**Product**
A modular liquid chromatograph for the laboratory bench: a stack of units that separates liquid samples and measures them by ultraviolet light.

**Who needs it**
Analytical laboratories that run long series of samples unattended, controlled from a computer. They want to service or exchange one unit without losing the rest.

**Performance**
- Two solvents mixed in any ratio, up to 4 mL/min in total, with no pause in flow
- At least three solvents connected and degassed
- Up to 400 bar, the rating of the columns in use
- At least 80 vials; injections up to 80 µl
- Column held anywhere from 10 °C below room temperature to 70 °C
- Detection from 200 to 500 nm; light path at least 9 mm; at most 20 µl of liquid in it

**Size and load**
- At most 950 mm high with solvent lines, without bottles
- At most 460 mm wide and 550 mm deep over housings and rear signal plugs; loose lines and cables may hang over the bench edge
- At most 50 kg
- Carries three full 1-litre bottles, about 50 N

**Must fit**
- GL45 bottles; 12 x 32 mm vials
- 4.6 x 150 mm columns with 1/4 inch tube
- 10-32 coned fittings for 1/16 inch capillary; 1/4-28 fittings for 1/8 inch solvent line
- 230 V mains through standard C13 cords

**Environment and safety**
- Indoors; water, methanol and acetonitrile
- A leak in the pump, sampler, column or detector unit is noticed before liquid leaves that unit
- Column, vials and fittings are reached without tools; the mains parts cannot be uncovered while the cord is plugged in

**Making it**
- 1,500 stacks a year
- The maker builds laboratory instruments. Units are assembled and leak-tested by hand at benches, and dedicated tooling must be shared between units where possible.

---

**What the pressure and flow ask for**

Pressure sets the strength of everything from pump to column. A 3.175 mm piston has 7.9 mm² of area, so 400 bar pushes it back with 317 N. With a 12.6 mm stroke it displaces 7.92 x 12.6 = 99.8 µl, and 4 mL/min takes 40 cycles a minute. Solvent sets the materials: wetted parts are mostly 316 steel, PEEK, PTFE, sapphire, ruby, quartz or glass, with PP wherever drips collect.

**Six units, one way down**

Liquid runs downwards: solvent tray, degasser, pump, sampler, thermostat, detector. Bottles on top feed the pump by gravity, and each steel capillary only has to reach the next unit. The heights are 80, 80, 180, 200, 140 and 140 mm. Each unit has four 3 mm feet; those of the upper five enter sockets in the top below by 1.5 mm, so the stack cannot slide apart.

Separate housing designs would mean six bases and six sets of tools. Instead all five powered units share one base and one top, and all six share the leak pan. Side panels and front covers follow the height. A scalloped front edge, 16 mm deep, lets lines pass behind the covers.

**Flow that does not stop**

A single piston, refilling as fast as it delivers, would stop the flow for 0.75 s in every 1.5 s at 4 mL/min. Two pistons in parallel cure that but need four check valves a channel. I put two in series, with two check valves. The second moves half as far in the opposite direction: it stores half of each delivery and gives it back during refill.

One motor drives both. Its 25-tooth pinion turns a 50-tooth gear on the second ball screw, which turns a 25-tooth gear on the first. The screws therefore run in opposite directions at a ratio of two, fixed by metal and not by software. Piston and return spring load the first screw with up to about 350 N; at 2 mm lead that is 350 x 2 / 2π = 111 N mm, a fifth of the motor's rated 550 N mm.

The 7 mm seals push the head off with 2 x 38.5 mm² x 40 N/mm² = 3.1 kN. Two M5 screws share it at about 108 MPa each. Dowels align head and piston guides.

Where the two channels meet, a PTFE membrane covers 3 ml of silicone oil. The oil gives an estimated 110 µl at 400 bar, smooths what ripple remains and passes the pressure to the sensor.

**Bringing the vial to the needle**

A needle that travels over the tray would drag a high-pressure capillary across 126 x 126 mm of vials. I keep the needle in one place and let it only rise, by 54 mm. A gripper fetches the vial.

The tray has 10 x 10 holes at 14 mm pitch. The outer rows lie 63 mm from the middle, so a 70 mm swinging arm covers one direction, and a carriage moving 66 mm each way covers the other. The fingers open to 13.5 mm for caps of 11 to 12 mm.

After drawing the sample, the needle returns to its seat and becomes part of the pressure path. At 400 bar, its 0.6 mm tip is lifted by 0.28 mm² x 40 N/mm² = 11 N. The slider runs on 1.5 mm after the needle has seated, and a spring then holds it with about 20 N. A six-port valve, turning 60 degrees between stops, switches the sample into the flow.

**Heating, cooling and light**

A resistance heater cannot go below room temperature, so each of two finned aluminium blocks sits on a 50 W Peltier element with its own heat sink and fan. Cooling air passes through side housings, which make this the widest unit. Spring clips hold the column in a 15 mm channel that also clears its end fittings.

In the detector a 1200 line/mm grating turns between two mirrors set 90 degrees apart as seen from it. The wavelength is 2 x 833 nm x cos 45° x sin θ, so 500 nm needs 25 degrees and the 35 degree swing is ample. At 500 nm the grating also sends 250 nm light the same way; a 360 nm long-pass filter swings in to stop it.

**Leaks, mains and hands**

Each pan's floor lies about 5 mm below the sill of its spout. The floor holds roughly 87 ml before it overflows, and in the lower four units a sensor stands on it.

Mains parts sit in a 1 mm steel case. A tongue of its cover lies under the mains plug, so the cover cannot come off until the cord is out. The sampler's open tray bay is closed off by a steel bulkhead. Front covers are held by two sprung tabs, squeezed by hand.

**Making 1,500 stacks**

- Housings, pans, tub, vial tray and caps are injection moulded; bases and tops reach 7,500 a year. This asks for even walls, 2.5 mm in the housings, with draft and thinner ribs. Housings are flame-retardant PC-ABS; pans and tub are PP.
- Cases are punched and bent from galvanised sheet, with holes kept clear of the bends.
- Heads, pump housings and sliders are milled; round valve and damper parts are turned first. Small gears are sintered, large ones hobbed.
- Two moulded foam halves hold power supply, fan and board without brackets, which saves bench time; only the board's serial sockets are screwed to the case.

Motors, ball screws, bearings, piston seals, sapphire pistons, check-valve cartridges, optics, lamp, sensors, vacuum pump, power supplies and fittings are bought.

**From bench to stack**

Pump drives, valves, lifts, cell and optics are built first; valves and cell are leak-tested, and the damper is filled and bled. Each mechanism is screwed into its case, where pistons and pump heads are added from the front. The base with pan and button follows, then lower foam, supply, fan, board, wiring and upper foam. The case cover closes it. Side panels stand in the base and are trapped when the top is screwed down. The units are stacked from the detector upwards, connected, and closed with their front covers.

**Check against the brief**

- Height: met, 824 mm over the tub and about 856 mm over the lines.
- Width and depth: met, 410 mm at the thermostat and 471 mm from front cover to link plugs.
- Mass: estimated at 41 kg; to be weighed.
- Any solvent ratio: each channel has its own motor; accuracy at the extremes is to be tested.
- 4 mL/min: met in displacement; motor torque at about 500 rpm to be tested.
- No pause in flow: to be tested. One piston delivers while the other refills, but both stop for a moment when the motor reverses, and the damper must bridge that.
- 400 bar: the head screws see 108 MPa and the damper's six M6, under at most 21 kN, 176 MPa; A2-70 yields at 450 MPa. That class must be ordered and the preload worked out; the whole path is to be proof-tested.
- Three solvents connected: missed. The degasser has four channels, but only two lines, bottle caps and pump inlets are fitted, so a third solvent means changing a line by hand. A third line and cap must be fitted, with a selector valve before one pump inlet and its driver on the board; the valve's place and the run of its lines are to be worked out.
- Vials and injection: met in number, 100 vials, and in piston displacement, 99.8 µl; the amount that reaches the column is to be tested.
- Column temperature: to be tested at both ends.
- Wavelength: met by the grating's swing; light at 200 nm to be tested.
- Cell: met. The windows stand 10.8 mm apart because the gaskets add to the 10 mm bore, and about 15.8 µl lies between them.
- Water, methanol and acetonitrile: the liquid path's materials suit them; missed at the PC-ABS housings, PC windows and acrylic light pipes, which acetonitrile cracks as drips. The degasser's seal and vacuum hose are EPDM, as acetonitrile vapour would swell FKM; resistant plastics for the windows and pipes and, flame-retardant, for the housings are to be tested, and may not weld to each other.
- Bottles: sag of the tub floor to be tested.
- Interfaces: met by GL45 caps, 10-32 and 1/4-28 ports and C14 inlets. The vial holes narrow from 12.45 to 12.03 mm, for 11.6 mm vials; the clips take tubes of 6 to 9 mm.
- Leak warning: to be tested. The four units named have a sensor whose foot stands 5 mm below the spout's sill. Surface tension holds water about 4 mm high on PP, so a puddle could pass a lower sill before it reached the sensor; here it must first spread over the floor.
- Access without tools: met for column, vials and most fittings, as the front covers unclip by hand; missed at the needle and its seat, whose fittings stand behind a screwed guard. The guard must get thumb screws, and a switch that stops the needle while it is off; the switch's place and the way of its lead to the board are to be worked out.
- Mains: the plug keeps the case cover on; finger access through the gap that its remaining lift opens is to be tested. The inlet's fuse drawer is uppermost, so that the plug sits about 2 mm above the tongue; the other way up, the cover could lift by 12 mm. The tongue runs right across beneath the plug, whose bevelled corners, here lowermost, would push a short one aside. Cords with thick grips are to be tried for room. Slot covers and port caps come off with the cord in, so reach to mains parts through their openings must be checked, and barred if there is any.
- Exchange of one unit: met, as each powered unit has its own case, supply and board; its lines and plugs, and the units above, come off first.
- Unattended runs from a computer: link and serial sockets are fitted; control is to be tested.
- 1,500 a year with shared tooling: planned for, not costed.

Some weak spots are still open. Degasser and tray have no leak sensor, so the degasser's pan can fill unseen. No drain line is fitted to the spouts, so what overflows a pan ends up on the bench. A loose fitting at the degasser can siphon most of a bottle there, which remains a fire risk. Before release the degasser must get a leak sensor with its header and a hole for its lead, the spouts a drain line to a closed can, and each bottle line a shut-off valve. A broken bottle would be another fire risk: the tub therefore has no drain hole, and at 37 x 31 x 6.45 cm it holds 7.4 litres, which must then be soaked up by hand until a safer way to empty it is worked out. The 20 mm wide, 1 mm deep mixing space under the damper cap adds 0.3 ml of delay when the solvent ratio changes. The column has about 4 mm of air on each side in its channel, so it will warm slowly.

**Three needs are still missed**

The model that follows has no third solvent line with its selector valve, no solvent-resistant housings, windows and light pipes, and no needle guard that comes off by hand. All three hold up its release.

design.py (build123d, millimetres) builds the pieces and their assembly, and ends with product, the parts list, where each made piece names the folder of its shop programs. Its other words: bodies: what moves as one, the first standing still; joins: how the copies of a body hold; joints: a tree, each at 0 in the pose drawn; stops: copies that meet at the end of a range; couples: gears, screws, belts and cables; followers: pushed along until they touch; springs: their two ends; cables: drawn only; order: each copy with the way it comes from, and how far; show: about six seconds of the product at work; bends: pressed aside as the other moves; limbs: a latch, tab or flap that bends as part of its piece; carries: the load of its use; yearly: how many are made in a year; spec: the ratings, loads, sizes and flows of such a product; fills: oil, gas, sand, potting or vacuum in a vessel, not drawn. Part 1 of 5:

FILE: design.py
"""Modular liquid chromatograph: solvent tray, degasser, binary pump, autosampler, column thermostat, UV detector.

The fronts face -x. In each unit x = 0 is the seam behind the front cover and z = 0 the underside of the base.
"""
from functools import cache
from math import acos, asin, cos, degrees, radians, sin, sqrt, tan

from build123d import *


# ---- Stack and enclosure
HEIGHT = {"Detector": 140, "Thermostat": 140, "Sampler": 200, "Pump": 180, "Degasser": 80, "Tray": 80}
UNITS = list(HEIGHT)
POWERED, LINKED = UNITS[:5], UNITS[:4]
FOOT_D, FOOT_H, GAP = 16, 3, 1.5
LEVEL = {unit: FOOT_H + sum(HEIGHT[below] for below in UNITS[:k]) for k, unit in enumerate(UNITS)}
WALL, RIB, DRAFT, DEEP_DRAFT = 2.5, 1.5, 1, 0.6
COVE, SHUT_OFF = WALL / 2, 3  # radius of inside corners, and draft where core and cavity shut on each other
FACE, DEPTH, SIDE_END, LIP_END = -11, 422, 424, 418
BAND_Y, SIDE_Y, LIP_Y = 162.5, 172.5, 157.6
BASE_H, TOP_H, LIP_H, PLAY = 16, 15, 5, 0.3
SIDE_RIM = 1.9  # the sides' walls thin to this at their edge
SCALLOP_R, SCALLOP_DEEP = 132, 16
VENTS, VENT_PITCH, VENT_X = 37, 8.1, 258
FEET = [(x, y) for x in (80, 409) for y in (-120, 120)]  # they nest in the top below
BASE_SCREWS, TUB_SCREWS = [(135, -148), (330, 120)], [(110, 0), (340, 0)]
LEDGES = (104, 409)  # ribs that carry the case cover and locate the sides
BUTTON, BUTTON_SIZE, BUTTON_STROKE, STEM_SEAT = (136, 8), (20, 8), 3, 3.21
SPOUT, LEAK_SENSOR = (-44, 10.4), (45, -100)
PAN_X, PAN_Y, PAN_TOP, PAN_FLOOR = 73, (-156.5, 131), 13.5, WALL + RIB  # the leak pan reaches under the case's front
LAMP_Y, PIPE, PIPE_Z, PIPE_L = -146, (10, 4), 6, 311
TAB_PAD, SMALL_PAD = (0, 18.7), (-2, 15.7)  # middle behind the seam, radius
TAB_T, BARB_X, BARB_Z, BARB_H, TAB_BEND, TONGUE_W = 1.3, 17, 17, 2, 5.5, 12
TAB_BACK = WALL + BARB_H + 1.5 * PLAY
WING_X, WING_Y, WING_R, WING_TAB_Y = (41, 110), 205, 153, 203.6
GRILLE_ROWS, GRILLE_PITCH, GRILLE_X = 15, 5.9, (68, 157)
WING_SLOTS, SIDE_SLOTS = [(74, 87), (89.5, 106)], [(111.5, 124.5), (127, 150)]
EDGE_VENTS, EDGE_VENT, EDGE_VENT_Y = {"Sampler": 7, "Pump": 6}, 5, -164
WINDOWS = {"Pump": ((63, 180), (54, 126.7)), "Sampler": ((-58, -3), (48, 151)), "Detector": ((-63, 180), (39, 95))}
TRAY_DOOR = (6, 164.5), (10, 152)
TUB_X, TUB_TOP, TUB_FLOOR, TUB_SEAT = (24, 402), 81, 14, 5

# ---- Case and electronics bay
SHEET, BEND_R, LIP, EDGE_BREAK = 1, 1, 18, 0.25
CASE_X, CASE_Y, FLOOR, HEADROOM = (70, 419), 155, 16, 6.5
PANEL, BEHIND = CASE_X[0], CASE_X[0] + SHEET
LANCE, COLLAR_H = (10, 6), 1.1
FOAM_X, UPPER_FOAM_X, FOAM_Y, FOAM_FLOOR = (300, 417), (324, 394), (-156, 112), 20
PEGS, PEG_D = [(370, -143), (370, 91)], 8
BOARD_X, BOARD_Y, BOARD_T = (304, 417.5), (-152, 100), 1.6
BOARD_Z = {unit: max(HEIGHT[unit] - 58, 53) for unit in POWERED}
HEADER_X, HEADER_Y, HEADER_PITCH, POWER_Y = 310, -125, 20, 86
CIRCUITS = {"Detector": ["fan", "leak", "photo", "photo", "geared", "geared", "lamp", "cover"],
            "Thermostat": ["fan", "leak", "probe", "peltier", "probe", "peltier", "fan", "fan", "sink", "sink"],
            "Sampler": ["fan", "leak", "valve", "metering", "spindle", "spindle", "spindle", "geared", "gripper", "vial"],
            "Pump": ["fan", "leak", "pump", "pressure", "pump"],
            "Degasser": ["vacuum", "pressure"]}
SUPPLY = {unit: (97, 159, 30) for unit in LINKED} | {"Degasser": (82, 99, 30)}
SUPPLY_AT, FAN_AT, FAN = (358.5, 104), (385, -95, 50), (60, 25)
SWITCH_AT, INLET_AT, INLET_CUT, STUD_AT = (320, BUTTON[0], 24), (134, 42), (27.5, 32), (365, 146)
CORD_LOCK, CORD_LOCK_Z = (423, 120), (20, 27)  # a tongue of the case cover lies under the mains plug, which so locks the cover
LINK_Y, SERIAL_Y, REMOTE_Y, COAX_Y, CAP_Y, SOCKET_Z = (-19, -2), (-92, -54), -105, -135, 57, 8
ANALOG, JACKS, JACK_D = ["Detector", "Pump"], [(-12.5, 0), (12.5, 0)], 2.85  # D-sub 9, 4-40 UNC
FAN_GRILLE, SLOT, UPPER_VENTS = (-65, 46), (14, 3, 1.4), {"Detector": (-112, 112), "Thermostat": (-112, -37.5, 37.5, 112), "Pump": (-112, 112)}
SLOTTED, SLOT_COVER, SLOT_DOWN, SLOT_SCREWS = ["Detector", "Sampler", "Pump"], (150, 22), 27, [(-70, 3), (70, 3)]  # blanked bay for an interface card

# ---- Threads, and the 10-32 coned port for 1/16 inch capillary
PITCH = {2: 0.4, 2.5: 0.45, 2.85: 0.635, 3: 0.5, 4: 0.7, 4.83: 0.794, 5: 0.8, 6: 1, 6.35: 0.907, 8: 1, 10: 1}
PORT_D, PORT_THREAD, PORT_CORE, PORT_DRILLED = 4.83, 5, 4.05, 6.3
CONE_D, CONE_END, PILOT_D, PORT_DEEP, PASSAGE, FITTING_H = 3.4, 8.7, 1.65, 11, 0.8, 8
FRONT, REAR, LEFT, RIGHT, UP, DOWN = (-1, 0, 0), (1, 0, 0), (0, 1, 0), (0, -1, 0), (0, 0, 1), (0, 0, -1)

# ---- Pump. A channel's origin is the middle of its head's rear face
CHANNELS = [(43, 100, 76), (43, -100, 76)]
HEAD_L, HEAD_W, HEAD_H, TIE_Y = 28, 80, 32, 33
MODULE, SMALL_TEETH, LARGE_TEETH, GEAR_W, GEAR_BORE, BACKLASH = 1, 25, 50, 8, 5.04, 0.07
GEAR_HUB, GEAR_L, GEAR_SCREW_Z = 14, 15, 11.5
CENTRES = MODULE * (SMALL_TEETH + LARGE_TEETH) / 2
BORES, TIES = [(CENTRES / 2, 0), (-CENTRES / 2, 0)], [(TIE_Y, 0), (-TIE_Y, 0)]
PISTON_D, PISTON_L, STROKE, BALL_LEAD = 3.175, 45, 12.6, 2  # 100 microlitres a stroke
BAR, PUMP_TURN = 400, 180 * STROKE / BALL_LEAD
SEAL_D, SEAL_L, CHAMBER_D, CHAMBER_L, SPRING_D, SPRING_WIRE = 7, 3, 3.5, 19, 11, 1
TIP_X, SPRING_X, SPRING_L, HOLDER_X, CUP_X, CUP_L, PIN_X, NUT_L = -11, 6, 32, 26, 41, 44, 52, 16
DRIVE_X, DRIVE_BORE, BEARING_SEAT, PIN_D, SLOT_W, PLATE_T, PLATE_FEET = (25, 103), 17.5, 18.99, 4, 4.1, 8, (-30, 30)
MOTOR_AT = (-CENTRES / 2, -CENTRES)
MOTOR_HOLES = [(MOTOR_AT[0] + s * 15.5, MOTOR_AT[1] + s * 15.5) for s in (-1, 1)]  # NEMA 17
DOWELS, DOWEL_OUT, SUPPORT_D, SUPPORT_L = [(TIE_Y, 10), (-TIE_Y, 10)], 12, 9, 3
VALVE_X, VALVE_DEEP, VALVE_NOSE, VALVE_L, CARTRIDGE_L, BALL_Z, BALL_LIFT = -16, 10, 6, 24, 8, 3.625, 0.45
VALVE_SEAL_T, VALVE_SEAL_SET = 0.5, 0.45
VALVE_POCKET = CARTRIDGE_L + 2 * VALVE_SEAL_SET - VALVE_DEEP + VALVE_NOSE
HEAD_PORTS = [((-9, -CENTRES / 2, -HEAD_H / 2), DOWN), ((-HEAD_L, -CENTRES / 2, 0), FRONT)]
DAMPER_AT, DAMPER_D, DAMPER_L, DAMPER_CAP, DAMPER_ROOM, DAMPER_BOLTS = (0, 70), 56, 20, 16, 20, 20
MEMBRANE, MEMBRANE_SET, MEMBRANE_D, MEMBRANE_Z = 0.5, 0.41, 26, 18.5  # its rim is shut in a recess under the cap's spigot
DAMPER_FEET, BLEED_AT = [(0, -20), (0, 20)], (0, 26, 13.5)
PURGE_AT, PURGE_L, PURGE_W, PURGE_SEAT, FRIT_X = (94, 115), 46, 28, 25, 32
PURGE_PORTS = [((FRIT_X, -PURGE_W / 2, 0), RIGHT), ((23, PURGE_W / 2, 0), LEFT)]  # in, waste
PURGE_FEET, PURGE_STOP, GLAND_X, GLAND_D, GLAND_MOUTH = [(9, 9), (-9, -9)], 11, 15.5, 5.2, 5.9

# ---- Sampler
WELLS, WELL_PITCH, WELL_D, WELL_DEEP, TRAY_AT, TRAY_TOP, TRAY_HALF = 10, 14, 12.45, 20, (79, 81), 46, 71  # vial 12x32
TRAY_UNDER, TRAY_HOLD = TRAY_TOP - WELL_DEEP - 2, (37, (84, FLOOR - 1))
MAGNET, MAGNET_AT = (6, 3), (TRAY_AT[0] + TRAY_HALF, TRAY_AT[1] + WELL_PITCH / 2, FLOOR + 4.2)
BAY, BAY_DEEP = ((-26, CASE_Y), (FLOOR - 2, 176)), 4
TRAY_EDGE, GUIDE_X, GUIDE_L, GUIDE_W, GUIDE_MITRE, GUIDE_HOLES = TRAY_AT[1] - TRAY_HALF, 82, 142, 10, 60, [(-52, -1), (0, -1), (52, -1)]
GUIDE_Y = TRAY_EDGE - PLAY - GUIDE_W / 2, TRAY_EDGE + WALL + 0.4 + GUIDE_W / 2  # the tray's right wall runs between the two guides
BULKHEAD_X, BULKHEAD_FEET, BULKHEAD_BUSHES = 245, [(255, -100), (255, 100)], [(y, 160) for y in (-85, -25, 35)]
FRAME_D, FRAME_W, FRAME_H, FRAME_T, FRAME_HOLES = 32, 44, 84, 6, (14, 34)
SPINDLE_X, SPINDLE_L, SPINDLE_LEAD, ROD_Y, ROD_D, LEAD_NUT = -19, 76, 1.5, 11, 5, (10, 12)
EARS = [(0, -17.5), (0, 17.5)]
PARK_Y, TRAVERSE, TRAVERSE_LEAD, TRAVERSE_L, TRAVERSE_AT = 66, 66, 6, 166, (222, 44)
RAIL_X, RAIL_TOP, RAIL_HOLES, BLOCK_HOLES, CARRIAGE_W = 181, 29, (-70, 70), [(-10, -7.5), (10, 7.5)], 42
BRACKET_T, BRACKET_FEET = 4, [(-8, -20), (8, -20)]
LIFT_AT, LIFT, BOOM_T = (200, 67), 40, 8
ARM_L, ARM_W, ARM_H, ARM_Z, GRIP, JAW = 70, 16, 10, 102, 2.5, 6.75  # the fingers open to 13.5, for caps of 11 to 12
FINGER_T, FINGER_L, FINGER_TIP, FINGER_BEVEL = 0.8, 17, 0.3, 15
ARM_SWING = 160
ARM_STOP = TRAY_AT[0] - LIFT_AT[0] + (ARM_W + PIN_D) / 2 / sin(radians(ARM_SWING)), 0
NEEDLE_FRAME, NEEDLE_AT, NEEDLE_LIFT, NEEDLE_Z, NEEDLE_L, HUB_L = (PANEL, -72, 86), (36, -36), 54, 48, 55, 20
HUB_COLLAR, HUB_GROOVE, HUB_SPRING_L, OVERTRAVEL = 2, 17.5, 10.5, 1.5  # the slider runs on after the needle has seated; the spring then gives 20 N
SEAT_TOP, SEAT_L, SEAT_RING_Z, SEAT_HOLDER_Z, SEAT_FEET, SEAT_FRONT, SEAT_MOUTH = 50.5, 16, 9.7, 43, [(0, 0), (0, -19)], -15, 11
NEEDLE_SCREWS = [(NEEDLE_FRAME[1], NEEDLE_FRAME[2] + z) for z in FRAME_HOLES] + [(NEEDLE_AT[1], SEAT_HOLDER_Z + z) for _, z in SEAT_FEET]
GUARD_T, GUARD_END, GUARD_Y, GUARD_Z, GUARD_SCREWS = 1.5, 41, (-62, -12), (30, TRAY_DOOR[1][1]), [(-13, 0), (3, 0)]
INJECTOR_AT, INJECTOR_D, INJECTOR_L, INJECTOR_BOLTS, GROOVE_R, PORT_TILT, PORT_REACH = (-122, 60), 46, 32, 18.5, 2.25, 30, 17
SPRING_SEAT, THRUST_Z, SHAFT_HEAD, ROTOR_Z, STOP_Z, STATOR_T = 16, 19.5, 23.5, 28.7, 5, 12
ROTOR_PINS, ROTOR_PIN_D, VALVE_EARS, VALVE_SHAFT, VALVE_SOCKET = [(0, -8), (0, 8)], 2.5, [(0, -19.5), (0, 19.5)], 8, (1, 13.5)
METER_AT, METER_L, METER_W, METER_HOUSING_L, METER_TIES = (-122, 135), 32, 30, 52, [(0, -10), (0, 10)]
METER_PORTS = [((METER_W / 2, 0, -8), REAR), ((0, 0, -METER_L), DOWN)]
METER_DOWELS = [(-10, -10), (-10, 10)]

# ---- Thermostat
BLOCK_Y, BLOCK_Z, BLOCK_L, BLOCK_T, PELTIER = (-76, 76), 70, 140, 8, (40, 4)
BLOCK_SCREWS, SINK_SCREWS, SINK_L = [(-28, 0), (28, 0)], [(-56, 33), (56, -33)], 126
SINK_H, SINK_FAN, SINK_FAN_PITCH, SINK_PROBE = 30.5, (70, 15), 61.5, (45, 0)
SINK_FAN_SCREWS = [(s * SINK_FAN_PITCH / 2,) * 2 for s in (-1, 1)]
CHANNEL, CLIP_Y, CLIP_HOLE, COLUMN_L, PROBES = 19, 36, 2.7, 180, [(-48, 0), (48, 0)]
CLIP_T, CLIP_R, CLIP_W, COLUMN_D, COLUMN_H = 0.4, 1.6, 8, 6.35, 10.5
CLIP = [(4.8, CLIP_T / 2), (2.15, COLUMN_H - 3), (3.45, COLUMN_H), (2.15, COLUMN_H + 3), (4.5, 17)]  # for tubes of 6 to 9; drawn free, 0.2 a side into the column

# ---- Detector
OPTICS_X, OPTICS_Y, OPTICS_TOP, OPTICS_WALL, LID_T, BEAM = (BEHIND, 205), (-70, 110), 78, 5, 3, 56
SOURCE_Y, CELL_Y, FOLD_X, SPLIT_X, SLIT_X, SLIT_W, OPTIC = 75, -30, 178, 94, 132, 0.3, 20
REFERENCE_Y, OPTICS_FEET = -67, [(95, 15), (185, 22)]  # the reference diode's stop lies as far from the splitter as the cell's bore
GRATING_PIVOT, FILTER_PIVOT = (FOLD_X - (SOURCE_Y - CELL_Y) / 2, (SOURCE_Y + CELL_Y) / 2), (135, CELL_Y - 18)
SWINGS = {"grating": (GRATING_PIVOT, 0, 35), "filter": (FILTER_PIVOT, 130, 50)}  # pivot, the lever's angle at home, swing (35: zero order to 675 nm)
LEVER_Z, LEVER_STOP, LEVER_HOOK, GRATING_SPRING = 9, 17, 24, (5, 0.6, 42)
HOOD_X, HOOD_Y, HOOD_Z, HOOD_SCREWS = 34, (46, 140), (15, 132), [(38.5, 95), (147.5, 95)]
LID_SCREWS = [(x, y) for x in (78, 198) for y in (-63, 103)]
LAMP_SCREWS, CELL_SCREWS = [(0, -21), (0, 21)], [(0, -13), (0, 13)]
CELL, CELL_PATH, CELL_BORE = 36, 10, 1.3  # 13 microlitres
CELL_PORTS = [((s * CELL / 2, 0, s * 4.2), (s, 0, 0)) for s in (-1, 1)]  # in from below, out at the top
SLIT_T, GASKET_T, GASKET_SET, PANE_T, WASHERS_L, WINDOW_SCREW_L = 0.3, 0.5, 0.41, 2, 3, 6
BALLAST_AT, UNIT_FEET = (255, 40), [(0, -35), (0, 35)]

# ---- Degasser
MANIFOLD_AT, MANIFOLD, MANIFOLD_T, CHAMBER, CHAMBER_DEEP, CHAMBER_GASKET, FLANGE_T = (25, 45), (226, 46), 18, (208, 24), 58, 1.2, 4
PORT_PITCH, GASKET_FREE, GASKET_HOLE, COIL_X = 26, 1.5, 3.2, 35
SPIGOT_Y, HOSE = 26, (9, 5, 43)
SOLVENT_PORTS = [((3.5 - k) * PORT_PITCH, 0) for k in range(8)]  # 1/4-28, flat floor
CHAMBER_SCREWS = [(y, z) for y in (-96, -32, 32, 96) for z in (-19.2, 19.2)]
MANIFOLD_SCREWS, VACUUM_AT = [(-105, 0), (105, 0)], (225, 20)

# ---- Bottle heads, hanging on their lines: place and axis
CAP_D, CAP_H, CAP_BORE, CAP_RIBS, GL45 = 54, 25, 34, 48, 45
CAPS = [((-77, -222, 708), (0.36, -0.9, -0.2)), ((-59, -186, 715), (0.36, -0.9, -0.2))]
INSERTS = [((-33, -195, 783), (0.7, 0, 0.7)), ((14, -184, 828), (0.8, 0.3, 0.5))]
FILTERS = [((130.5, -181, 738), (0, 0, 1)), ((136, -195, 698), (0.26, 0, 0.97))]
FILTER_L, ADAPTER_L, LINE_D = 34, 16, 3.2
BUNG_AT, BUNG_D, BUNG_L, BUNG_LEAN = (-112, -138), 26, 11, 25

ADD, CUT = Mode.ADD, Mode.SUBTRACT


# ==== Features that many pieces share; they work on the open BuildPart, and depths count along the axis
def at_x(x):
    return Plane.YZ.offset(x)


def at_y(y):
    return Plane.XZ.offset(-y)


def at_z(z):
    return Plane.XY.offset(z)


def about(middle, size):
    return middle - size / 2, middle + size / 2


def polar(r, angle):
    return r * cos(radians(angle)), r * sin(radians(angle))


def circle_of(r, count, start=0):
    return [polar(r, start + 360 * k / count) for k in range(count)]


def aim(point, z_dir=UP, x_dir=None):
    return Location(Plane(origin=point, x_dir=x_dir, z_dir=z_dir))


def drawn(sketch, plane, depth, taper=0, mode=ADD, cove=0):
    """Extrudes a sketch; its walls lean inward by taper, and cove rounds all corners beyond the sketch."""
    way = plane.z_dir * sum(plane.z_dir) * (1 if depth > 0 else -1)
    solids = extrude(sketch.sketch, abs(depth), dir=way, clean=False, mode=Mode.PRIVATE).solids()
    if taper:
        solids = [solid.draft(solid.faces().sort_by(Axis(plane.origin, way))[1:-1], Plane(origin=plane.origin, z_dir=way), taper) for solid in solids]
    if cove:
        solids = [solid.fillet(cove, solid.edges() - solid.edges().group_by(Axis(plane.origin, way))[0]) for solid in solids]
    return add(solids, mode=mode)


def pad(plane, u, v, depth, r=0, taper=0, mode=ADD, at=((0, 0),), cove=0):
    with BuildSketch(plane) as sketch:
        with Locations(*[(a + sum(u) / 2, b + sum(v) / 2) for a, b in at]):
            size = abs(u[1] - u[0]), abs(v[1] - v[0])
            RectangleRounded(*size, r) if r else Rectangle(*size)
    drawn(sketch, plane, depth, taper, mode, cove)


def pocket(*sizes, **more):
    pad(*sizes, mode=CUT, **more)


def boss(plane, d, depth, at=((0, 0),), taper=0, mode=ADD):
    with BuildSketch(plane) as sketch:
        with Locations(*at):
            Circle(d / 2)
    drawn(sketch, plane, depth, taper, mode)


def holes(*sizes, **more):
    boss(*sizes, mode=CUT, **more)


def core(d):
    return round((d - PITCH[d]) * 20) / 20


def tapped(plane, d, depth, at=((0, 0),)):
    """Blind threads, drilled two pitches deeper."""
    holes(plane, d, depth, at)
    holes(plane, core(d), depth + (2 if depth > 0 else -2) * PITCH[d], at)


def prism(plane, points, depth, r=0, mode=ADD):
    with BuildSketch(plane) as sketch:
        Polygon(*points, align=None)
        if r:
            fillet(sketch.vertices(), r)
    drawn(sketch, plane, depth, mode=mode)


def turned(*profile, place=Location(), mode=ADD):
    """Revolves (diameter, z) points about z."""
    with BuildSketch(Plane.XZ) as sketch:
        Polygon(*[(d / 2, z) for d, z in profile], align=None)
    add(place * revolve(sketch.sketch, Axis.Z, mode=Mode.PRIVATE), mode=mode)


def hexagon(z, flats, depth, mode=ADD):
    prism(at_z(z), circle_of(flats / sqrt(3), 6), depth, mode=mode)


def flatted(z, d, depth, mode=ADD):
    """A D shaft or D bore, with a flat 0.5 deep toward +x."""
    with BuildSketch(at_z(z)) as sketch:
        Circle(d / 2)
        with Locations((d - 0.5, 0)):
            Rectangle(d, d, mode=CUT)
    extrude(sketch.sketch, depth, mode=mode)


def port(point, outward, reach):
    """10-32 port, and its passage down to reach."""
    turned((0, 1), (PORT_D, 1), (PORT_D, -PORT_THREAD), (PORT_CORE, -PORT_THREAD), (PORT_CORE, -PORT_DRILLED), (CONE_D, -PORT_DRILLED),
           (PILOT_D, -CONE_END), (PILOT_D, -PORT_DEEP), (PASSAGE, -PORT_DEEP), (PASSAGE, -reach), (0, -reach), place=aim(point, outward), mode=CUT)


def lead_in(point, outward, across):
    """A 60 degree mouth, for an O-ring to pass."""
    turned((0, 0), (across, 0), (0, -across / 2 / tan(radians(30))), place=aim(point, outward), mode=CUT)


def root_fillet(plane, r):
    """Rounds the foot of all that stands free on the face in that plane."""
    floor = faces().filter_by(plane).filter_by(lambda face: plane.contains(face.center()))
    fillet([edge for face in floor for wire in face.inner_wires() for edge in wire.edges()], r)


def folded(plane, points, t, r, width):
    """Sheet bent along its middle line."""
    with BuildSketch(plane) as sketch:
        with BuildLine():
            FilletPolyline(*points, radius=r + t / 2)
        trace(line_width=t)
    drawn(sketch, plane, width)


def make_ring(d, bore, length):
    with BuildPart() as ring:
        boss(at_z(0), d, length)
        if bore:
            holes(at_z(0), bore, length)
    return ring.part


def make_slab(x, y, z):
    with BuildPart() as slab:
        pad(at_z(0), about(0, x), about(0, y), z)
    return slab.part


# ==== Enclosure
def belt(height):
    """The heights between which sides and front cover lie."""
    return BASE_H, height - TOP_H - PLAY


def waist(height):
    return sum(belt(height)) / 2


def band(z, depth, inset=0, mode=ADD, cove=0):
    """Plan of base, top and tub, with the scallop through which the lines pass."""
    with BuildSketch(at_z(z)) as sketch:
        with Locations((DEPTH / 2, 0)):
            Rectangle(DEPTH - 2 * inset, 2 * (BAND_Y - inset))
        if not inset:
            fillet(sketch.vertices(), 2)
        with Locations((SCALLOP_DEEP - SCALLOP_R, 0)):
            Circle(SCALLOP_R + inset, mode=CUT)
    drawn(sketch, at_z(z), depth, DRAFT, mode, cove)


def gutter_notch(mode=ADD):
    """The leak pan's gutter lies in it."""
    pad(at_z(BASE_H), (4, 16), about(SPOUT[0], 10.8), WALL - BASE_H, taper=SHUT_OFF, mode=mode)


def base_pan(rise):
    band(BASE_H, -BASE_H)
    band(BASE_H, WALL - BASE_H, WALL, CUT, COVE)
    boss(at_z(0), FOOT_D, -FOOT_H, FEET, DRAFT)
    holes(at_z(-FOOT_H), FOOT_D - 4, FOOT_H, FEET, DRAFT)
    gutter_notch(CUT)
    pad(at_z(WALL), about(PAN_X + 1, RIB), (-150, FEET[1][1] + 8), rise, taper=DEEP_DRAFT)
    pocket(at_x(0), (-150, -97), (3.5, 13), 0.6)  # recess for the type plate


def vents(mode=ADD):
    places = spots((VENT_X, 0), [(x, s * (BAND_Y - 1)) for x, _ in grid(VENT_PITCH, VENTS, 1) for s in (-1, 1)])
    pad(at_z(BASE_H), about(0, 4.8), about(0, 4), -4, taper=SHUT_OFF, mode=mode, at=places)


def make_base():
    rise = FLOOR - SHEET - WALL
    with BuildPart() as base:
        base_pan(rise)
        pad(at_z(WALL), (PAN_X + 1, DEPTH - 1), about(0, RIB), rise, taper=DEEP_DRAFT, at=[(0, y) for _, y in FEET[:2]])
        pad(at_z(WALL), about(0, RIB), about(0, 11), rise, taper=DEEP_DRAFT, at=[(x, s * 156) for x in LEDGES for s in (-1, 1)])
        boss(at_z(WALL), 6.2, rise, BASE_SCREWS, DEEP_DRAFT)
        holes(at_z(WALL + rise), 2.3, -11, BASE_SCREWS)
        guides = [(100, BUTTON[0]), (285, BUTTON[0])]
        pad(at_z(WALL), about(0, RIB), about(0, 14), 7, taper=DEEP_DRAFT, at=guides)
        pocket(at_z(WALL + 7), about(0, 4), about(0, 6.8), -5.7, taper=DRAFT, at=guides)
        pocket(at_x(-1), about(BUTTON[0], BUTTON_SIZE[0] + 2 * PLAY), about(BUTTON[1], BUTTON_SIZE[1] + 2 * PLAY), 5)
        vents(CUT)
    return base.part


def make_tray_base():
    with BuildPart() as base:
        base_pan(TUB_FLOOR - WALL)
        pad(at_z(WALL), about(0, RIB), about(0, 11), TUB_FLOOR - WALL, taper=DEEP_DRAFT, at=[(x, s * 156) for x in LEDGES for s in (-1, 1)])
        boss(at_z(WALL), 13, TUB_SEAT - WALL, TUB_SCREWS, DRAFT)
        holes(at_z(0), 8, TUB_SEAT - WALL, TUB_SCREWS, DRAFT)
        holes(at_z(0), 3.6, TUB_SEAT, TUB_SCREWS)
        vents(CUT)
    return base.part


def pan_form(inset=0, mode=ADD):
    front = WALL + COVE + inset
    with BuildSketch(at_z(PAN_TOP)) as sketch:
        with Locations((front, PAN_Y[0] + inset)):
            Rectangle(PAN_X - inset - front, PAN_Y[1] - PAN_Y[0] - 2 * inset, align=Align.MIN)
        with Locations((0, BUTTON[0])):
            Rectangle(20 + 2 * inset, BUTTON_SIZE[0] + 2 + 2 * inset, mode=CUT)
        with Locations((SCALLOP_DEEP - SCALLOP_R, 0)):
            Circle(SCALLOP_R + front, mode=CUT)
            with Locations((SCALLOP_R, SPOUT[0])):
                Rectangle(24, 9 - 2 * inset)
            Circle(SCALLOP_R + inset, mode=CUT)
    drawn(sketch, at_z(PAN_TOP), WALL + inset - PAN_TOP, DRAFT, mode)


def make_leak_pan():
    """Its only way out is the spout, whose sill lies higher above the floor than water stands on PP."""
    with BuildPart() as pan:
        pan_form()
        boss(at_x(11), 6, -11, [SPOUT], DRAFT)
        pan_form(RIB, CUT)
        holes(at_x(0), 3, 13, [SPOUT], DRAFT)
        boss(at_z(PAN_FLOOR), 8, 6, [LEAK_SENSOR], DRAFT)
        holes(at_z(PAN_FLOOR), 4.8, 6, [LEAK_SENSOR])
        pocket(at_z(PAN_FLOOR + 6), about(0, 2.2), about(0, 10), -6, taper=DRAFT, at=[LEAK_SENSOR])  # lets the liquid at the sensor
    return pan.part


def make_top():
    high = TOP_H - GAP
    with BuildPart() as top:
        band(0, high)
        band(0, high - WALL, WALL, CUT, COVE)
        boss(at_z(high - WALL), FOOT_D + 6, GAP - FOOT_H, FEET, DRAFT)
        holes(at_z(high), FOOT_D + 1, GAP - FOOT_H, FEET, DRAFT)
        holes(at_z(0), 3.8, high, FEET)
        pocket(at_x(-1), about(LAMP_Y, PIPE[0] - 0.06), about(PIPE_Z, PIPE[1] - 0.06), 5)
        pocket(at_x(0), (95, 150), (2.5, 11), 0.6)  # recess for the name plate
    return top.part


def make_solvent_tub():
    skirt, under, well_w = HEIGHT["Tray"] - TOP_H, TUB_TOP - WALL, 2 * (LIP_Y - 0.1)
    with BuildPart() as tub:
        band(skirt, TUB_TOP - skirt)
        band(skirt, under - skirt, WALL, CUT)
        pad(at_z(skirt), (DEPTH - WALL, DEPTH), about(0, well_w - 0.4), BASE_H + PLAY - skirt, taper=DEEP_DRAFT)
        pad(at_z(under), TUB_X, about(0, well_w), TUB_FLOOR - under, 8, DEEP_DRAFT)
        pocket(at_z(TUB_TOP), (TUB_X[0] + WALL, TUB_X[1] - WALL), about(0, well_w - 2 * WALL), TUB_FLOOR - under, 5.5, DEEP_DRAFT)
        boss(at_z(TUB_FLOOR), 6.2, TUB_SEAT - TUB_FLOOR, TUB_SCREWS, DEEP_DRAFT)
        holes(at_z(TUB_SEAT), 2.3, TUB_FLOOR - TUB_SEAT, TUB_SCREWS)
        pocket(at_x(0), (95, 150), (skirt + 3, skirt + 12), 0.6)
    return tub.part


def side_form(height, inset=0, mode=ADD, wing=False):
    """Outside or, inset, hollow of a right side panel; it is open to the front."""
    rim, out, taper, cove = (SIDE_RIM, 25, SHUT_OFF, COVE) if inset else (0, 0, DRAFT, 0)
    z = about(waist(height), belt(height)[1] - BASE_H - 2 * rim)
    pad(at_y(-LIP_Y), ((WING_X[0] if wing else 0) - out, SIDE_END - rim), z, LIP_Y - SIDE_Y + inset, taper=taper, mode=mode, cove=cove)
    if not inset:
        fillet(edges().group_by(Axis.Y)[0].sort_by(Axis.X)[1:], 1.3)
    if wing:
        with BuildPart() as housing:
            pad(at_y(-LIP_Y), (WING_X[0] - out, WING_X[1] - rim), z, LIP_Y - (WING_TAB_Y - inset if inset else WING_Y + 1), taper=taper)
            boss(at_x(0), 2 * (WING_R - inset), DEPTH, [(WING_R - WING_Y, waist(height))], mode=Mode.INTERSECT)
            if inset:
                fillet(edges().filter_by_position(Axis.Y, -WING_Y, -SIDE_Y).filter_by_position(Axis.X, *WING_X), COVE)
        add(housing.part, mode=mode)


def grille_field(height, mode=ADD):
    """The sunk field in which the thermostat's grille lies."""
    with BuildPart() as field:
        pad(at_y(-180), (GRILLE_X[0], WING_X[1]), about(waist(height), 91), -30)
        holes(at_x(0), 2 * WING_R - 1, DEPTH, [(WING_R - WING_Y, waist(height))])
        pad(at_y(-SIDE_Y), (WING_X[1], GRILLE_X[1]), about(waist(height), 91), 0.5)
    add(field.part, mode=mode)


def edge_vents(unit, mode=ADD):
    """The row of openings in a side panel's rear edge."""
    rows = [(EDGE_VENT_Y, belt(HEIGHT[unit])[1] - 9 - VENT_PITCH * k) for k in range(EDGE_VENTS[unit])]
    pad(at_x(SIDE_END), about(0, EDGE_VENT), about(0, EDGE_VENT), -WALL - 0.5, mode=mode, at=rows)


def tab_place(unit):
    """The seam and the half width at which the release tabs lie."""
    return (WING_X[0], WING_TAB_Y) if unit == "Thermostat" else (0, SIDE_Y)


def tab_notch(unit, mode=ADD):
    (seam, skin), (x, r) = tab_place(unit), TAB_PAD if unit in LINKED else SMALL_PAD
    boss(at_y(4 - skin), 2 * r + 1.9, -8, [(seam + x, waist(HEIGHT[unit]))], SHUT_OFF, mode)


@cache
def make_side(unit):
    height, wing = HEIGHT[unit], unit == "Thermostat"
    (low, high), middle = belt(height), waist(height)
    seam, skin = tab_place(unit)
    with BuildPart() as side:
        side_form(height, wing=wing)
        side_form(height, WALL, CUT, wing)
        for x in ((PANEL, LEDGES[0] - 1), (LEDGES[1] + 1, LIP_END)):  # lips behind base and top
            pad(at_y(-LIP_Y), x, (low - LIP_H, low + 1), -2.1)
        pad(at_y(-LIP_Y), (45, LIP_END), (high - 1, high + LIP_H), -2.1)
        tab_notch(unit, CUT)
        catches = [(seam + BARB_X - 0.2, middle + s * BARB_Z) for s in (-1, 1)]  # the tab's barbs hook behind them
        pad(at_y(WALL + BARB_H - skin), (-RIB, 0), about(0, 9), -BARB_H - 0.5, at=catches)
        pocket(at_y(-SIDE_Y), (419, 420.5), (low + 4, low + 41), WALL + COVE)
        if unit in EDGE_VENTS:
            edge_vents(unit, CUT)
        if wing:
            pad(at_y(2 - SIDE_Y), about(WING_X[1] - 1, RIB), (low + 1, high - 1), SIDE_Y - 2 - LIP_Y, taper=DEEP_DRAFT)  # parts warm air from fresh
            grille_field(height, CUT)
            rows = [(0, middle + (k - GRILLE_ROWS // 2) * GRILLE_PITCH) for k in range(GRILLE_ROWS)]
            for start, slots in ((WING_Y - 11, WING_SLOTS), (SIDE_Y - 3, SIDE_SLOTS)):
                for x in slots:
                    pocket(at_y(-start), x, about(0, 3.4), -12, taper=DRAFT, at=rows)
    return side.part


def make_left_side(unit):
    return mirror(make_side(unit), Plane.XZ)


def cover_form(unit, inset=0, mode=ADD):
    wide, high = unit == "Thermostat", belt(HEIGHT[unit])[1] - BASE_H - 2 * inset
    seam = WING_X[0] if wide else 0
    with BuildSketch(at_x(seam)) as sketch:
        with Locations((0, waist(HEIGHT[unit]))):
            Rectangle(2 * ((WING_Y + 1 if wide else SIDE_Y) - inset), high)
            if wide:
                SlotOverall(2 * (WING_Y - inset), 2 * (WING_R - inset), mode=Mode.INTERSECT)
    form = drawn(sketch, at_x(seam), FACE + inset - seam, DRAFT, Mode.PRIVATE, inset and COVE).solid()
    add(form if inset else form.fillet(1.3, form.faces().sort_by(Axis.X)[0].edges()), mode=mode)


def cover_openings(unit, mode=ADD):
    if unit in WINDOWS:
        y, z = WINDOWS[unit]
        pad(at_x(FACE), y, z, -FACE, taper=-SHUT_OFF, mode=mode, at=[(0, 0), (-sum(y), 0)] if unit == "Pump" else [(0, 0)])
    if unit == "Sampler":
        pad(at_x(FACE), *TRAY_DOOR, -FACE, taper=-SHUT_OFF, mode=mode)
    if unit == "Thermostat":
        pad(at_x(WING_X[0]), about(0, 2 * (LIP_Y - TONGUE_W - 1)), (0, HEIGHT[unit]), -WING_X[0], taper=SHUT_OFF, mode=mode)


def make_front_cover(unit):
    (low, high), seam = belt(HEIGHT[unit]), WING_X[0] if unit == "Thermostat" else 0
    tongues = [(s * (LIP_Y - 0.2 - TONGUE_W / 2), z) for s in (-1, 1) for z in (high - WALL / 2, low + WALL / 2)]  # between base, top and sides
    with BuildPart() as cover:
        cover_form(unit)
        cover_form(unit, WALL, CUT)
        pad(at_x(seam), about(0, TONGUE_W), about(0, WALL), 5.5, taper=8, at=tongues[:3] if unit == "Sampler" else tongues)
        cover_openings(unit, CUT)
        if unit == "Thermostat":
            ribs = [(s * 198.5, waist(HEIGHT[unit]) + z) for s in (-1, 1) for z in (-14, 0, 14)]  # they carry the tabs
            pad(at_x(FACE + WALL), about(0, 9.6), about(0, 1.9), seam, taper=DEEP_DRAFT, at=ribs)
    return cover.part


def make_window(unit):
    (y0, y1), (z0, z1) = WINDOWS[unit]
    with BuildPart() as window:
        cover_form(unit)
        cover_form(unit, WALL, CUT)
        pad(at_x(FACE), (y0 + 0.2, y1 - 0.2), (z0 + 0.2, z1 - 0.2), -FACE, taper=-DRAFT, mode=Mode.INTERSECT)
        with BuildPart():  # welding flange behind the cover
            pad(at_x(FACE + WALL), (y0 - 3, min(y1 + 3, BAND_Y)), (z0 - 3, z1 + 3), RIB)
            pocket(at_x(FACE + WALL), (y0 + 2.5, y1 - 2.5), (z0 + 2.5, z1 - 2.5), RIB)
    return window.part


def make_release_tab(size=TAB_PAD):
    """Origin: on the seam, in the pad's face; +y points into the unit."""
    back, root = TAB_BACK, FACE + WALL
    with BuildPart() as tab:
        pad(at_y(back), (root, BARB_X + 5), about(0, 40), TAB_T)
        pad(at_y(back + TAB_T), (root, root + 2), about(0, 40), 3)
        fillet(edges().filter_by(Axis.Z).sort_by_distance((root + 2, back + TAB_T, 0))[0], TAB_T / 2)
        for inset, mode in ((0, ADD), (TAB_T, CUT)):
            with BuildSketch(at_y(back + inset)) as key:
                with Locations((size[0], 0)):
                    Circle(size[1] - inset)
                split(bisect_by=at_x(0.8 + inset))
            drawn(key, at_y(back + inset), -back, DRAFT, mode, inset / 2)
        root_fillet(at_y(back), TAB_T / 2)
        for z in (-BARB_Z, BARB_Z):
            prism(at_z(z - 2.5), [(BARB_X, back), (BARB_X, back - BARB_H), (BARB_X + 1, back - BARB_H), (BARB_X + 5, back)], 5)
    return tab.part


def make_power_button():
    """Cap, rod and the finger that sits on the switch's stem."""
    low, finger = BUTTON[1] - BUTTON_SIZE[1] / 2, SWITCH_AT[0] - 11
    with BuildPart() as button:
        pad(at_z(low), (-5, 5), about(0, BUTTON_SIZE[0]), BUTTON_SIZE[1], 1, DEEP_DRAFT)
        pocket(at_z(low), (-3, 3), about(0, BUTTON_SIZE[0] - 4), BUTTON_SIZE[1] - 2, taper=DRAFT)
        pocket(at_x(-5), about(0, 6), about(BUTTON[1], 2), 0.7)
        pad(at_z(low), (4, finger + 2), about(0, 6), 3.5, taper=DRAFT)
        pad(at_z(low), (finger, finger + 3.5), about(0, 8), SWITCH_AT[2] + 4 - low, taper=DEEP_DRAFT)
        holes(at_x(finger), STEM_SEAT, 4, [(0, SWITCH_AT[2])])
    return button.part


def make_light_pipe():
    half = PIPE[1] / 2
    with BuildPart() as pipe:  # the mitre looks down on the board's lamp
        prism(at_y(-PIPE[0] / 2), [(0, -half), (PIPE_L + half, -half), (PIPE_L - half, half), (0, half)], PIPE[0])
    return pipe.part


# ==== Case. A cut-out is (u, v, diameter) or (u, v, width, height, corner radius if any)
def spots(middle, offsets, *size, swap=False):
    return [(middle[0] + (b if swap else a), middle[1] + (a if swap else b), *size) for a, b in offsets]


def grid(pitch, nu, nv):
    return [((i - (nu - 1) / 2) * pitch, (j - (nv - 1) / 2) * pitch) for i in range(nu) for j in range(nv)]


FRONT_CUTS = {
    "Detector": [(SOURCE_Y, BEAM, 31), (CELL_Y, BEAM, 10), *spots((SOURCE_Y, BEAM), LAMP_SCREWS, 3.4, swap=True),
                 *spots((CELL_Y, BEAM), CELL_SCREWS, 3.4, swap=True)],
    "Thermostat": [cut for y in BLOCK_Y for cut in [(y, BLOCK_Z, 66, 44), *spots((y, BLOCK_Z), SINK_SCREWS, 3.4)]],
    "Sampler": [(*INJECTOR_AT, 13), *spots(INJECTOR_AT, VALVE_EARS, 3.4, swap=True), (*METER_AT, 13),
                *spots(METER_AT, METER_TIES + METER_DOWELS, 4.5, swap=True), *spots((0, 0), NEEDLE_SCREWS, 4.5)],
    "Pump": [*[(y, z + PLAY, HEAD_W + 1, HEAD_H + 2 * PLAY) for _, y, z in CHANNELS], (*DAMPER_AT, 22),
             *spots(DAMPER_AT, DAMPER_FEET, 4.5, swap=True)],
    "Degasser": [*spots(MANIFOLD_AT, SOLVENT_PORTS, 10), *spots(MANIFOLD_AT, MANIFOLD_SCREWS, 3.4)]}
COLLARS = {"Detector": HOOD_SCREWS, "Pump": spots(PURGE_AT, PURGE_FEET)}  # tapped M4
BARRIERS, BARRIER_D = {"Detector": (-110, 100), "Sampler": (NEEDLE_AT[1] + 3, 60)}, 6  # they watch the front cover, and the room under the needle
BRACKET_AT = TRAVERSE_AT[0], PARK_Y - TRAVERSE - CARRIAGE_W / 2
FLOOR_SCREWS = {
    "Detector": spots(BALLAST_AT, UNIT_FEET) + OPTICS_FEET, "Thermostat": [], "Degasser": spots(VACUUM_AT, UNIT_FEET),
    "Sampler": [(RAIL_X, PARK_Y + y) for y in RAIL_HOLES] + spots(BRACKET_AT, BRACKET_FEET) + BULKHEAD_FEET
    + [(GUIDE_X + x, middle + s * y) for middle, s in zip(GUIDE_Y, (1, -1)) for x, y in GUIDE_HOLES[1:]],
    "Pump": [(x + DRIVE_X[1] + PLATE_T / 2, y + foot) for x, y, _ in CHANNELS for foot in PLATE_FEET]}
LEAD_HOLE, GROMMET_D = (-146, 30), 10
GROMMETS = {"Detector": [LEAD_HOLE, (128, 70)], "Thermostat": [LEAD_HOLE, *[(y, 119) for y in BLOCK_Y]], "Sampler": [LEAD_HOLE, (NEEDLE_FRAME[1], 181)],
            "Pump": [LEAD_HOLE], "Degasser": []}
CASE_LANCES = [(FOAM_X[0] - 0.5, -45, 90), (FOAM_X[0] - 0.5, 95, 90), (404, FOAM_Y[1] + 0.5, 0)]  # root of the tab, and its turn
TRAY_STOP = MAGNET_AT[0] + SHEET / 2, MAGNET_AT[1], 270
CASE_VENTS = [(110 + 12 * k, 45, 5, 30) for k in range(15)]
SINK_VENTS, BULKHEAD_VENTS = [(77 + 8 * k, z, 5, 30) for k in range(4) for z in (35, 68)], spots((-25, 75), grid(12, 15, 1), 5, 30)
BULKHEAD_LANCES = spots((BULKHEAD_X + SHEET + 0.5, 0), grid(100, 1, 3))  # in the sampler's case cover


def front_cuts(unit):
    return FRONT_CUTS[unit] + spots((0, 0), GROMMETS[unit], GROMMET_D) + [(*at, BARRIER_D) for other, at in BARRIERS.items() if other == unit]


def floor_cuts(unit):
    return [*spots((0, 0), BASE_SCREWS + FLOOR_SCREWS[unit], 3.6), (SWITCH_AT[0] - 6, BUTTON[0], 10, 10), (*STUD_AT, 4)]


def serial_sockets(unit):
    return [(y, BOARD_Z[unit] + SOCKET_Z) for y in SERIAL_Y] if unit in LINKED else [(REMOTE_Y, BOARD_Z[unit] + BOARD_T - SOCKET_Z)]


def grille(middle, columns, rows):
    return spots(middle, [(u, v) for u, _ in grid(17, columns, 1) for _, v in grid(6, 1, rows)], *SLOT)


def slot_screws(unit):
    return spots((0, HEIGHT[unit] - SLOT_DOWN), SLOT_SCREWS) * (unit in SLOTTED)


def rear_cuts(unit):
    z, cuts = BOARD_Z[unit] + SOCKET_Z, [(*INLET_AT, *INLET_CUT)]
    cuts += [cut for at in serial_sockets(unit) for cut in [(*at, 18, 10), *spots(at, JACKS, 3.4)]]
    if unit not in LINKED:
        return cuts
    cuts += [(sum(LINK_Y) / 2, z, 35, 14), (CAP_Y, z, 40, 12)]  # the address is set over the link, with no switch
    cuts += grille(FAN_GRILLE, 6, 9) + [cut for y in UPPER_VENTS.get(unit, ()) for cut in grille((y, HEIGHT[unit] - SLOT_DOWN), 4, 4)]
    cuts += [(0, HEIGHT[unit] - SLOT_DOWN, 128, 14)] * (unit in SLOTTED)
    cuts += grille((60, 33), 4, 3)  # air for the supply
    return cuts + [(COAX_Y, z, 13)] * (unit in ANALOG)


def lances(unit):
    return CASE_LANCES + [TRAY_STOP] * (unit == "Sampler")


def chassis_line(unit):
    front, rear, low, high = CASE_X[0] + SHEET / 2, CASE_X[1] - SHEET / 2, FLOOR - SHEET / 2, HEIGHT[unit] - HEADROOM - SHEET / 2
    return [(front + LIP, high), (front, high), (front, low), (rear, low), (rear, high), (rear - LIP, high)]


def case_cover_line(height):
    y, low, high = LIP_Y - PLAY - SHEET / 2, FLOOR - SHEET, height - HEADROOM + SHEET / 2
    return [(y, low), (y, high), (-y, high), (-y, low)]


def pipe_notch(unit):
    return (-CASE_Y, LAMP_Y + 7), (HEIGHT[unit] - TOP_H + PIPE_Z - PIPE[1] / 2, HEIGHT[unit])


def punched(plane, cuts, depth):
    for size in dict.fromkeys(cut[2:] for cut in cuts):
        at = [cut[:2] for cut in cuts if cut[2:] == size]
        holes(plane, size[0], depth, at) if len(size) == 1 else pocket(plane, about(0, size[0]), about(0, size[1]), depth, *size[2:], at=at)


def brushed(plane, cuts):
    """Cut-outs in an outer face, with their edges broken for the hand."""
    tools = []
    for size in dict.fromkeys(cut[2:] for cut in cuts):
        with BuildPart(mode=Mode.PRIVATE) as tool:
            boss(plane, *size, -SHEET) if len(size) == 1 else pad(plane, about(0, size[0]), about(0, size[1]), -SHEET, *size[2:])
            with BuildSketch(plane.offset(-EDGE_BREAK)) as mouth:
                add(plane.to_local_coords(tool.faces().sort_by(Axis(plane.origin, plane.z_dir))[-1]))
            drawn(mouth, plane.offset(-EDGE_BREAK), EDGE_BREAK, -45)
        tools += [Pos(plane.x_dir * u + plane.y_dir * v) * tool.part for u, v, *other in cuts if tuple(other) == size]
    add(tools, mode=CUT)


def lance(plane):
    """A tab that stands up from the sheet's far face, and the opening that it leaves."""
    add(plane * Box(*LANCE, SHEET, align=(Align.CENTER, Align.MIN, Align.MIN), mode=Mode.PRIVATE), mode=CUT)
    add(plane * Box(LANCE[0], SHEET, LANCE[1] + SHEET / 2, align=(Align.CENTER, Align.CENTER, Align.MIN), mode=Mode.PRIVATE))


def make_chassis(unit):
    under_lip = HEIGHT[unit] - HEADROOM - SHEET
    with BuildPart() as chassis:
        folded(at_y(-CASE_Y), chassis_line(unit), SHEET, BEND_R, 2 * CASE_Y)
        chamfer(faces().filter_by(Plane.XZ).edges(), EDGE_BREAK)
        boss(at_z(under_lip), 3 + SHEET, -COLLAR_H, FEET)
        holes(at_z(under_lip - 2), 3, 4, FEET)
        pocket(at_x(PANEL), *pipe_notch(unit), LIP + 1)
        if unit == "Sampler":
            pocket(at_x(PANEL), *BAY, BAY_DEEP)
        for x, y, turn in lances(unit):
            lance(Plane(Location((x, y, FLOOR - SHEET), turn)))
        if unit in COLLARS:
            boss(at_x(BEHIND), 4 + SHEET, COLLAR_H, COLLARS[unit])
            holes(at_x(PANEL), 4, 3, COLLARS[unit])
        if unit in SLOTTED:
            boss(at_x(CASE_X[1] - SHEET), 3 + SHEET, -COLLAR_H, slot_screws(unit))
            holes(at_x(CASE_X[1]), 3, -3, slot_screws(unit))
        punched(at_x(PANEL), front_cuts(unit), SHEET)
        punched(at_z(FLOOR), floor_cuts(unit), -SHEET)
        brushed(at_x(CASE_X[1]), rear_cuts(unit))
    return chassis.part


def make_slot_cover():
    with BuildPart() as cover:
        pad(at_z(0), about(0, SLOT_COVER[0]), about(0, SLOT_COVER[1]), SHEET, 1)
        chamfer(faces().filter_by(Plane.XY).edges(), EDGE_BREAK)
        holes(at_z(0), 3.4, SHEET, SLOT_SCREWS)
    return cover.part

def case_vents(height):
    return CASE_VENTS + SINK_VENTS * (height == HEIGHT["Thermostat"])


def cord_lock_line():
    y = case_cover_line(0)[0][0]
    return [(CASE_X[1], y), (CORD_LOCK[0], y), CORD_LOCK]


def make_case_cover(height):
    with BuildPart() as cover:
        folded(at_x(PANEL), case_cover_line(height), SHEET, BEND_R, CASE_X[1] - PANEL)
        chamfer(faces().filter_by(Plane.YZ).edges(), EDGE_BREAK)
        folded(at_z(CORD_LOCK_Z[0]), cord_lock_line(), SHEET, BEND_R, CORD_LOCK_Z[1] - CORD_LOCK_Z[0])
        holes(at_z(height), 4, -TOP_H, FEET)
        punched(at_y(-BAND_Y), case_vents(height), 2 * BAND_Y)
        for x, y in BULKHEAD_LANCES * (height == HEIGHT["Sampler"]):
            lance(Plane((x, y, height - HEADROOM + SHEET), LEFT, DOWN))
    return cover.part


BULKHEAD_LINE = [(BULKHEAD_X, HEIGHT["Sampler"] - HEADROOM - 1), (BULKHEAD_X, FLOOR + SHEET / 2), (BULKHEAD_X + LIP, FLOOR + SHEET / 2)]


def make_bulkhead():
    """Shuts the sampler's open tray bay off from the mains parts"""
    with BuildPart() as wall:
        folded(at_y(-CASE_Y), BULKHEAD_LINE, SHEET, BEND_R, 2 * CASE_Y)
        boss(at_z(FLOOR + SHEET), 3 + SHEET, COLLAR_H, BULKHEAD_FEET)
        holes(at_z(FLOOR), 3, 3, BULKHEAD_FEET)
        pocket(at_x(BULKHEAD_X - 1), *pipe_notch("Sampler"), 2)
        punched(at_x(BULKHEAD_X - 1), BULKHEAD_VENTS + spots((0, 0), BULKHEAD_BUSHES, GROMMET_D), 2)
    return wall.part


def make_lower_foam(unit):
    top, (wide, long, _) = BOARD_Z[unit], SUPPLY[unit]
    deep = top - FOAM_FLOOR
    flare = 2 * deep * tan(radians(DEEP_DRAFT)) - 1  # the pockets grip by 0.5 a side at their floor
    with BuildPart() as foam:
        pad(at_z(FLOOR), FOAM_X, FOAM_Y, top - FLOOR, 3, DEEP_DRAFT)
        pocket(at_z(top), about(SUPPLY_AT[0], wide + flare), about(SUPPLY_AT[1] - long / 2, long + flare), -deep, taper=DEEP_DRAFT)
        pocket(at_z(top), about(SUPPLY_AT[0], wide + flare), (90, 130), 12 - deep, taper=DEEP_DRAFT)  # way for the wires
        pocket(at_z(top), (290, 430), (25, 80), 6 - deep, taper=DRAFT)  # air ducts
        pocket(at_z(top), (290, 430), about(FAN_AT[1], FAN[0] - 4), 3 - deep, taper=DRAFT)
        if unit in LINKED:
            pocket(at_z(top), about(FAN_AT[0] + FAN[1] / 2, FAN[1] + flare), about(FAN_AT[1], FAN[0] + flare), -deep, taper=DEEP_DRAFT)
        holes(at_z(top), PEG_D - 0.4, -12, PEGS, DRAFT)
    return foam.part


def foam_channel(high, mode=ADD):
    """The room over the board, open at both ends."""
    pad(at_z(0), (UPPER_FOAM_X[0] - 5, UPPER_FOAM_X[1] + 5), (PEGS[0][1] + 6.5, PEGS[1][1] - 6.5), high - 5, taper=SHUT_OFF, mode=mode)


def make_upper_foam(unit):
    high = HEIGHT[unit] - HEADROOM - BOARD_Z[unit] - BOARD_T
    with BuildPart() as foam:
        pad(at_z(0), UPPER_FOAM_X, FOAM_Y, high, 3, DRAFT)
        foam_channel(high, CUT)
        boss(at_z(0), PEG_D + 0.3, -12, PEGS, DRAFT)
    return foam.part


def make_board(unit):
    serial, link = (SERIAL_Y, LINK_Y) if unit in LINKED else ([REMOTE_Y], [])
    with BuildPart() as board:
        pad(at_z(0), BOARD_X, BOARD_Y, BOARD_T)
        holes(at_z(0), PEG_D, BOARD_T, PEGS)
        for sockets, x, span, d in ((serial, 408.4, 25, 3.2), (link, 411.4, 11.4, 3.2), ([COAX_Y] * (unit in ANALOG), 409.9, 10.2, 2)):
            for y in sockets:  # their locating posts
                holes(at_z(0), d, BOARD_T, spots((x, y), grid(span, 1, 2)))
    return board.part


# ==== Pump
def valve_seat(z, at):
    """M10 x 1 in the face at z, with a recess that centres seal and cartridge, and the passage to the piece's middle."""
    inward = -1 if z > 0 else 1
    tapped(at_z(z), 10, inward * 7, [at])
    holes(at_z(z), 6.1, inward * VALVE_DEEP, [at])
    holes(at_z(z), PASSAGE, -z, [at])


def piston_guides(plane, bores, dowels):
    """Seats of the support rings, and of the dowels that set the head to them."""
    holes(plane, SUPPORT_D, SUPPORT_L, bores)
    holes(plane, 3.7, SPRING_X, bores)
    holes(plane, PIN_D - 0.02, 9, dowels)


def make_pump_head():
    with BuildPart() as head:
        pad(at_x(0), about(0, HEAD_W), about(0, HEAD_H), -HEAD_L)
        holes(at_x(0), SEAL_D, -SEAL_L, BORES)
        holes(at_x(0), CHAMBER_D, -CHAMBER_L, BORES[:1])
        holes(at_x(0), CHAMBER_D, -14.5, BORES[1:])
        holes(at_x(0), 5.5, -HEAD_L, TIES)
        holes(at_x(-HEAD_L), 9.5, 5, TIES)
        holes(at_x(0), PIN_D + 0.04, -DOWEL_OUT - 1, DOWELS)
        for side in (-1, 1):
            valve_seat(side * HEAD_H / 2, (VALVE_X, CENTRES / 2))
        for place in HEAD_PORTS:
            port(*place, 15)
    return head.part


def make_valve_body(inlet=False):
    with BuildPart() as body:
        turned((0, 0), (8.6, 0), (10, 0.7), (10, 5.8), (8.4, 5.8), (8.4, 8), (13, 8), (13, VALVE_L - 0.5), (12, VALVE_L), (0, VALVE_L))
        hexagon(8, 14, 7)
        holes(at_z(0), 6.1, VALVE_POCKET)
        if inlet:  # 1/4-28 with a flat floor, for 1/8 inch tube
            tapped(at_z(VALVE_L), 6.35, -6.2)
            holes(at_z(0), 1.5, VALVE_L)
        else:
            port((0, 0, VALVE_L), UP, 20)
    return body.part


def make_valve_seal():
    return make_ring(6, 2.8, VALVE_SEAL_T)


def make_support_ring():
    """Backs the seal and guides the piston."""
    with BuildPart() as ring:
        disc(SUPPORT_D - 0.03, SUPPORT_L)
        holes(at_z(0), 3.25, SUPPORT_L)
    return ring.part
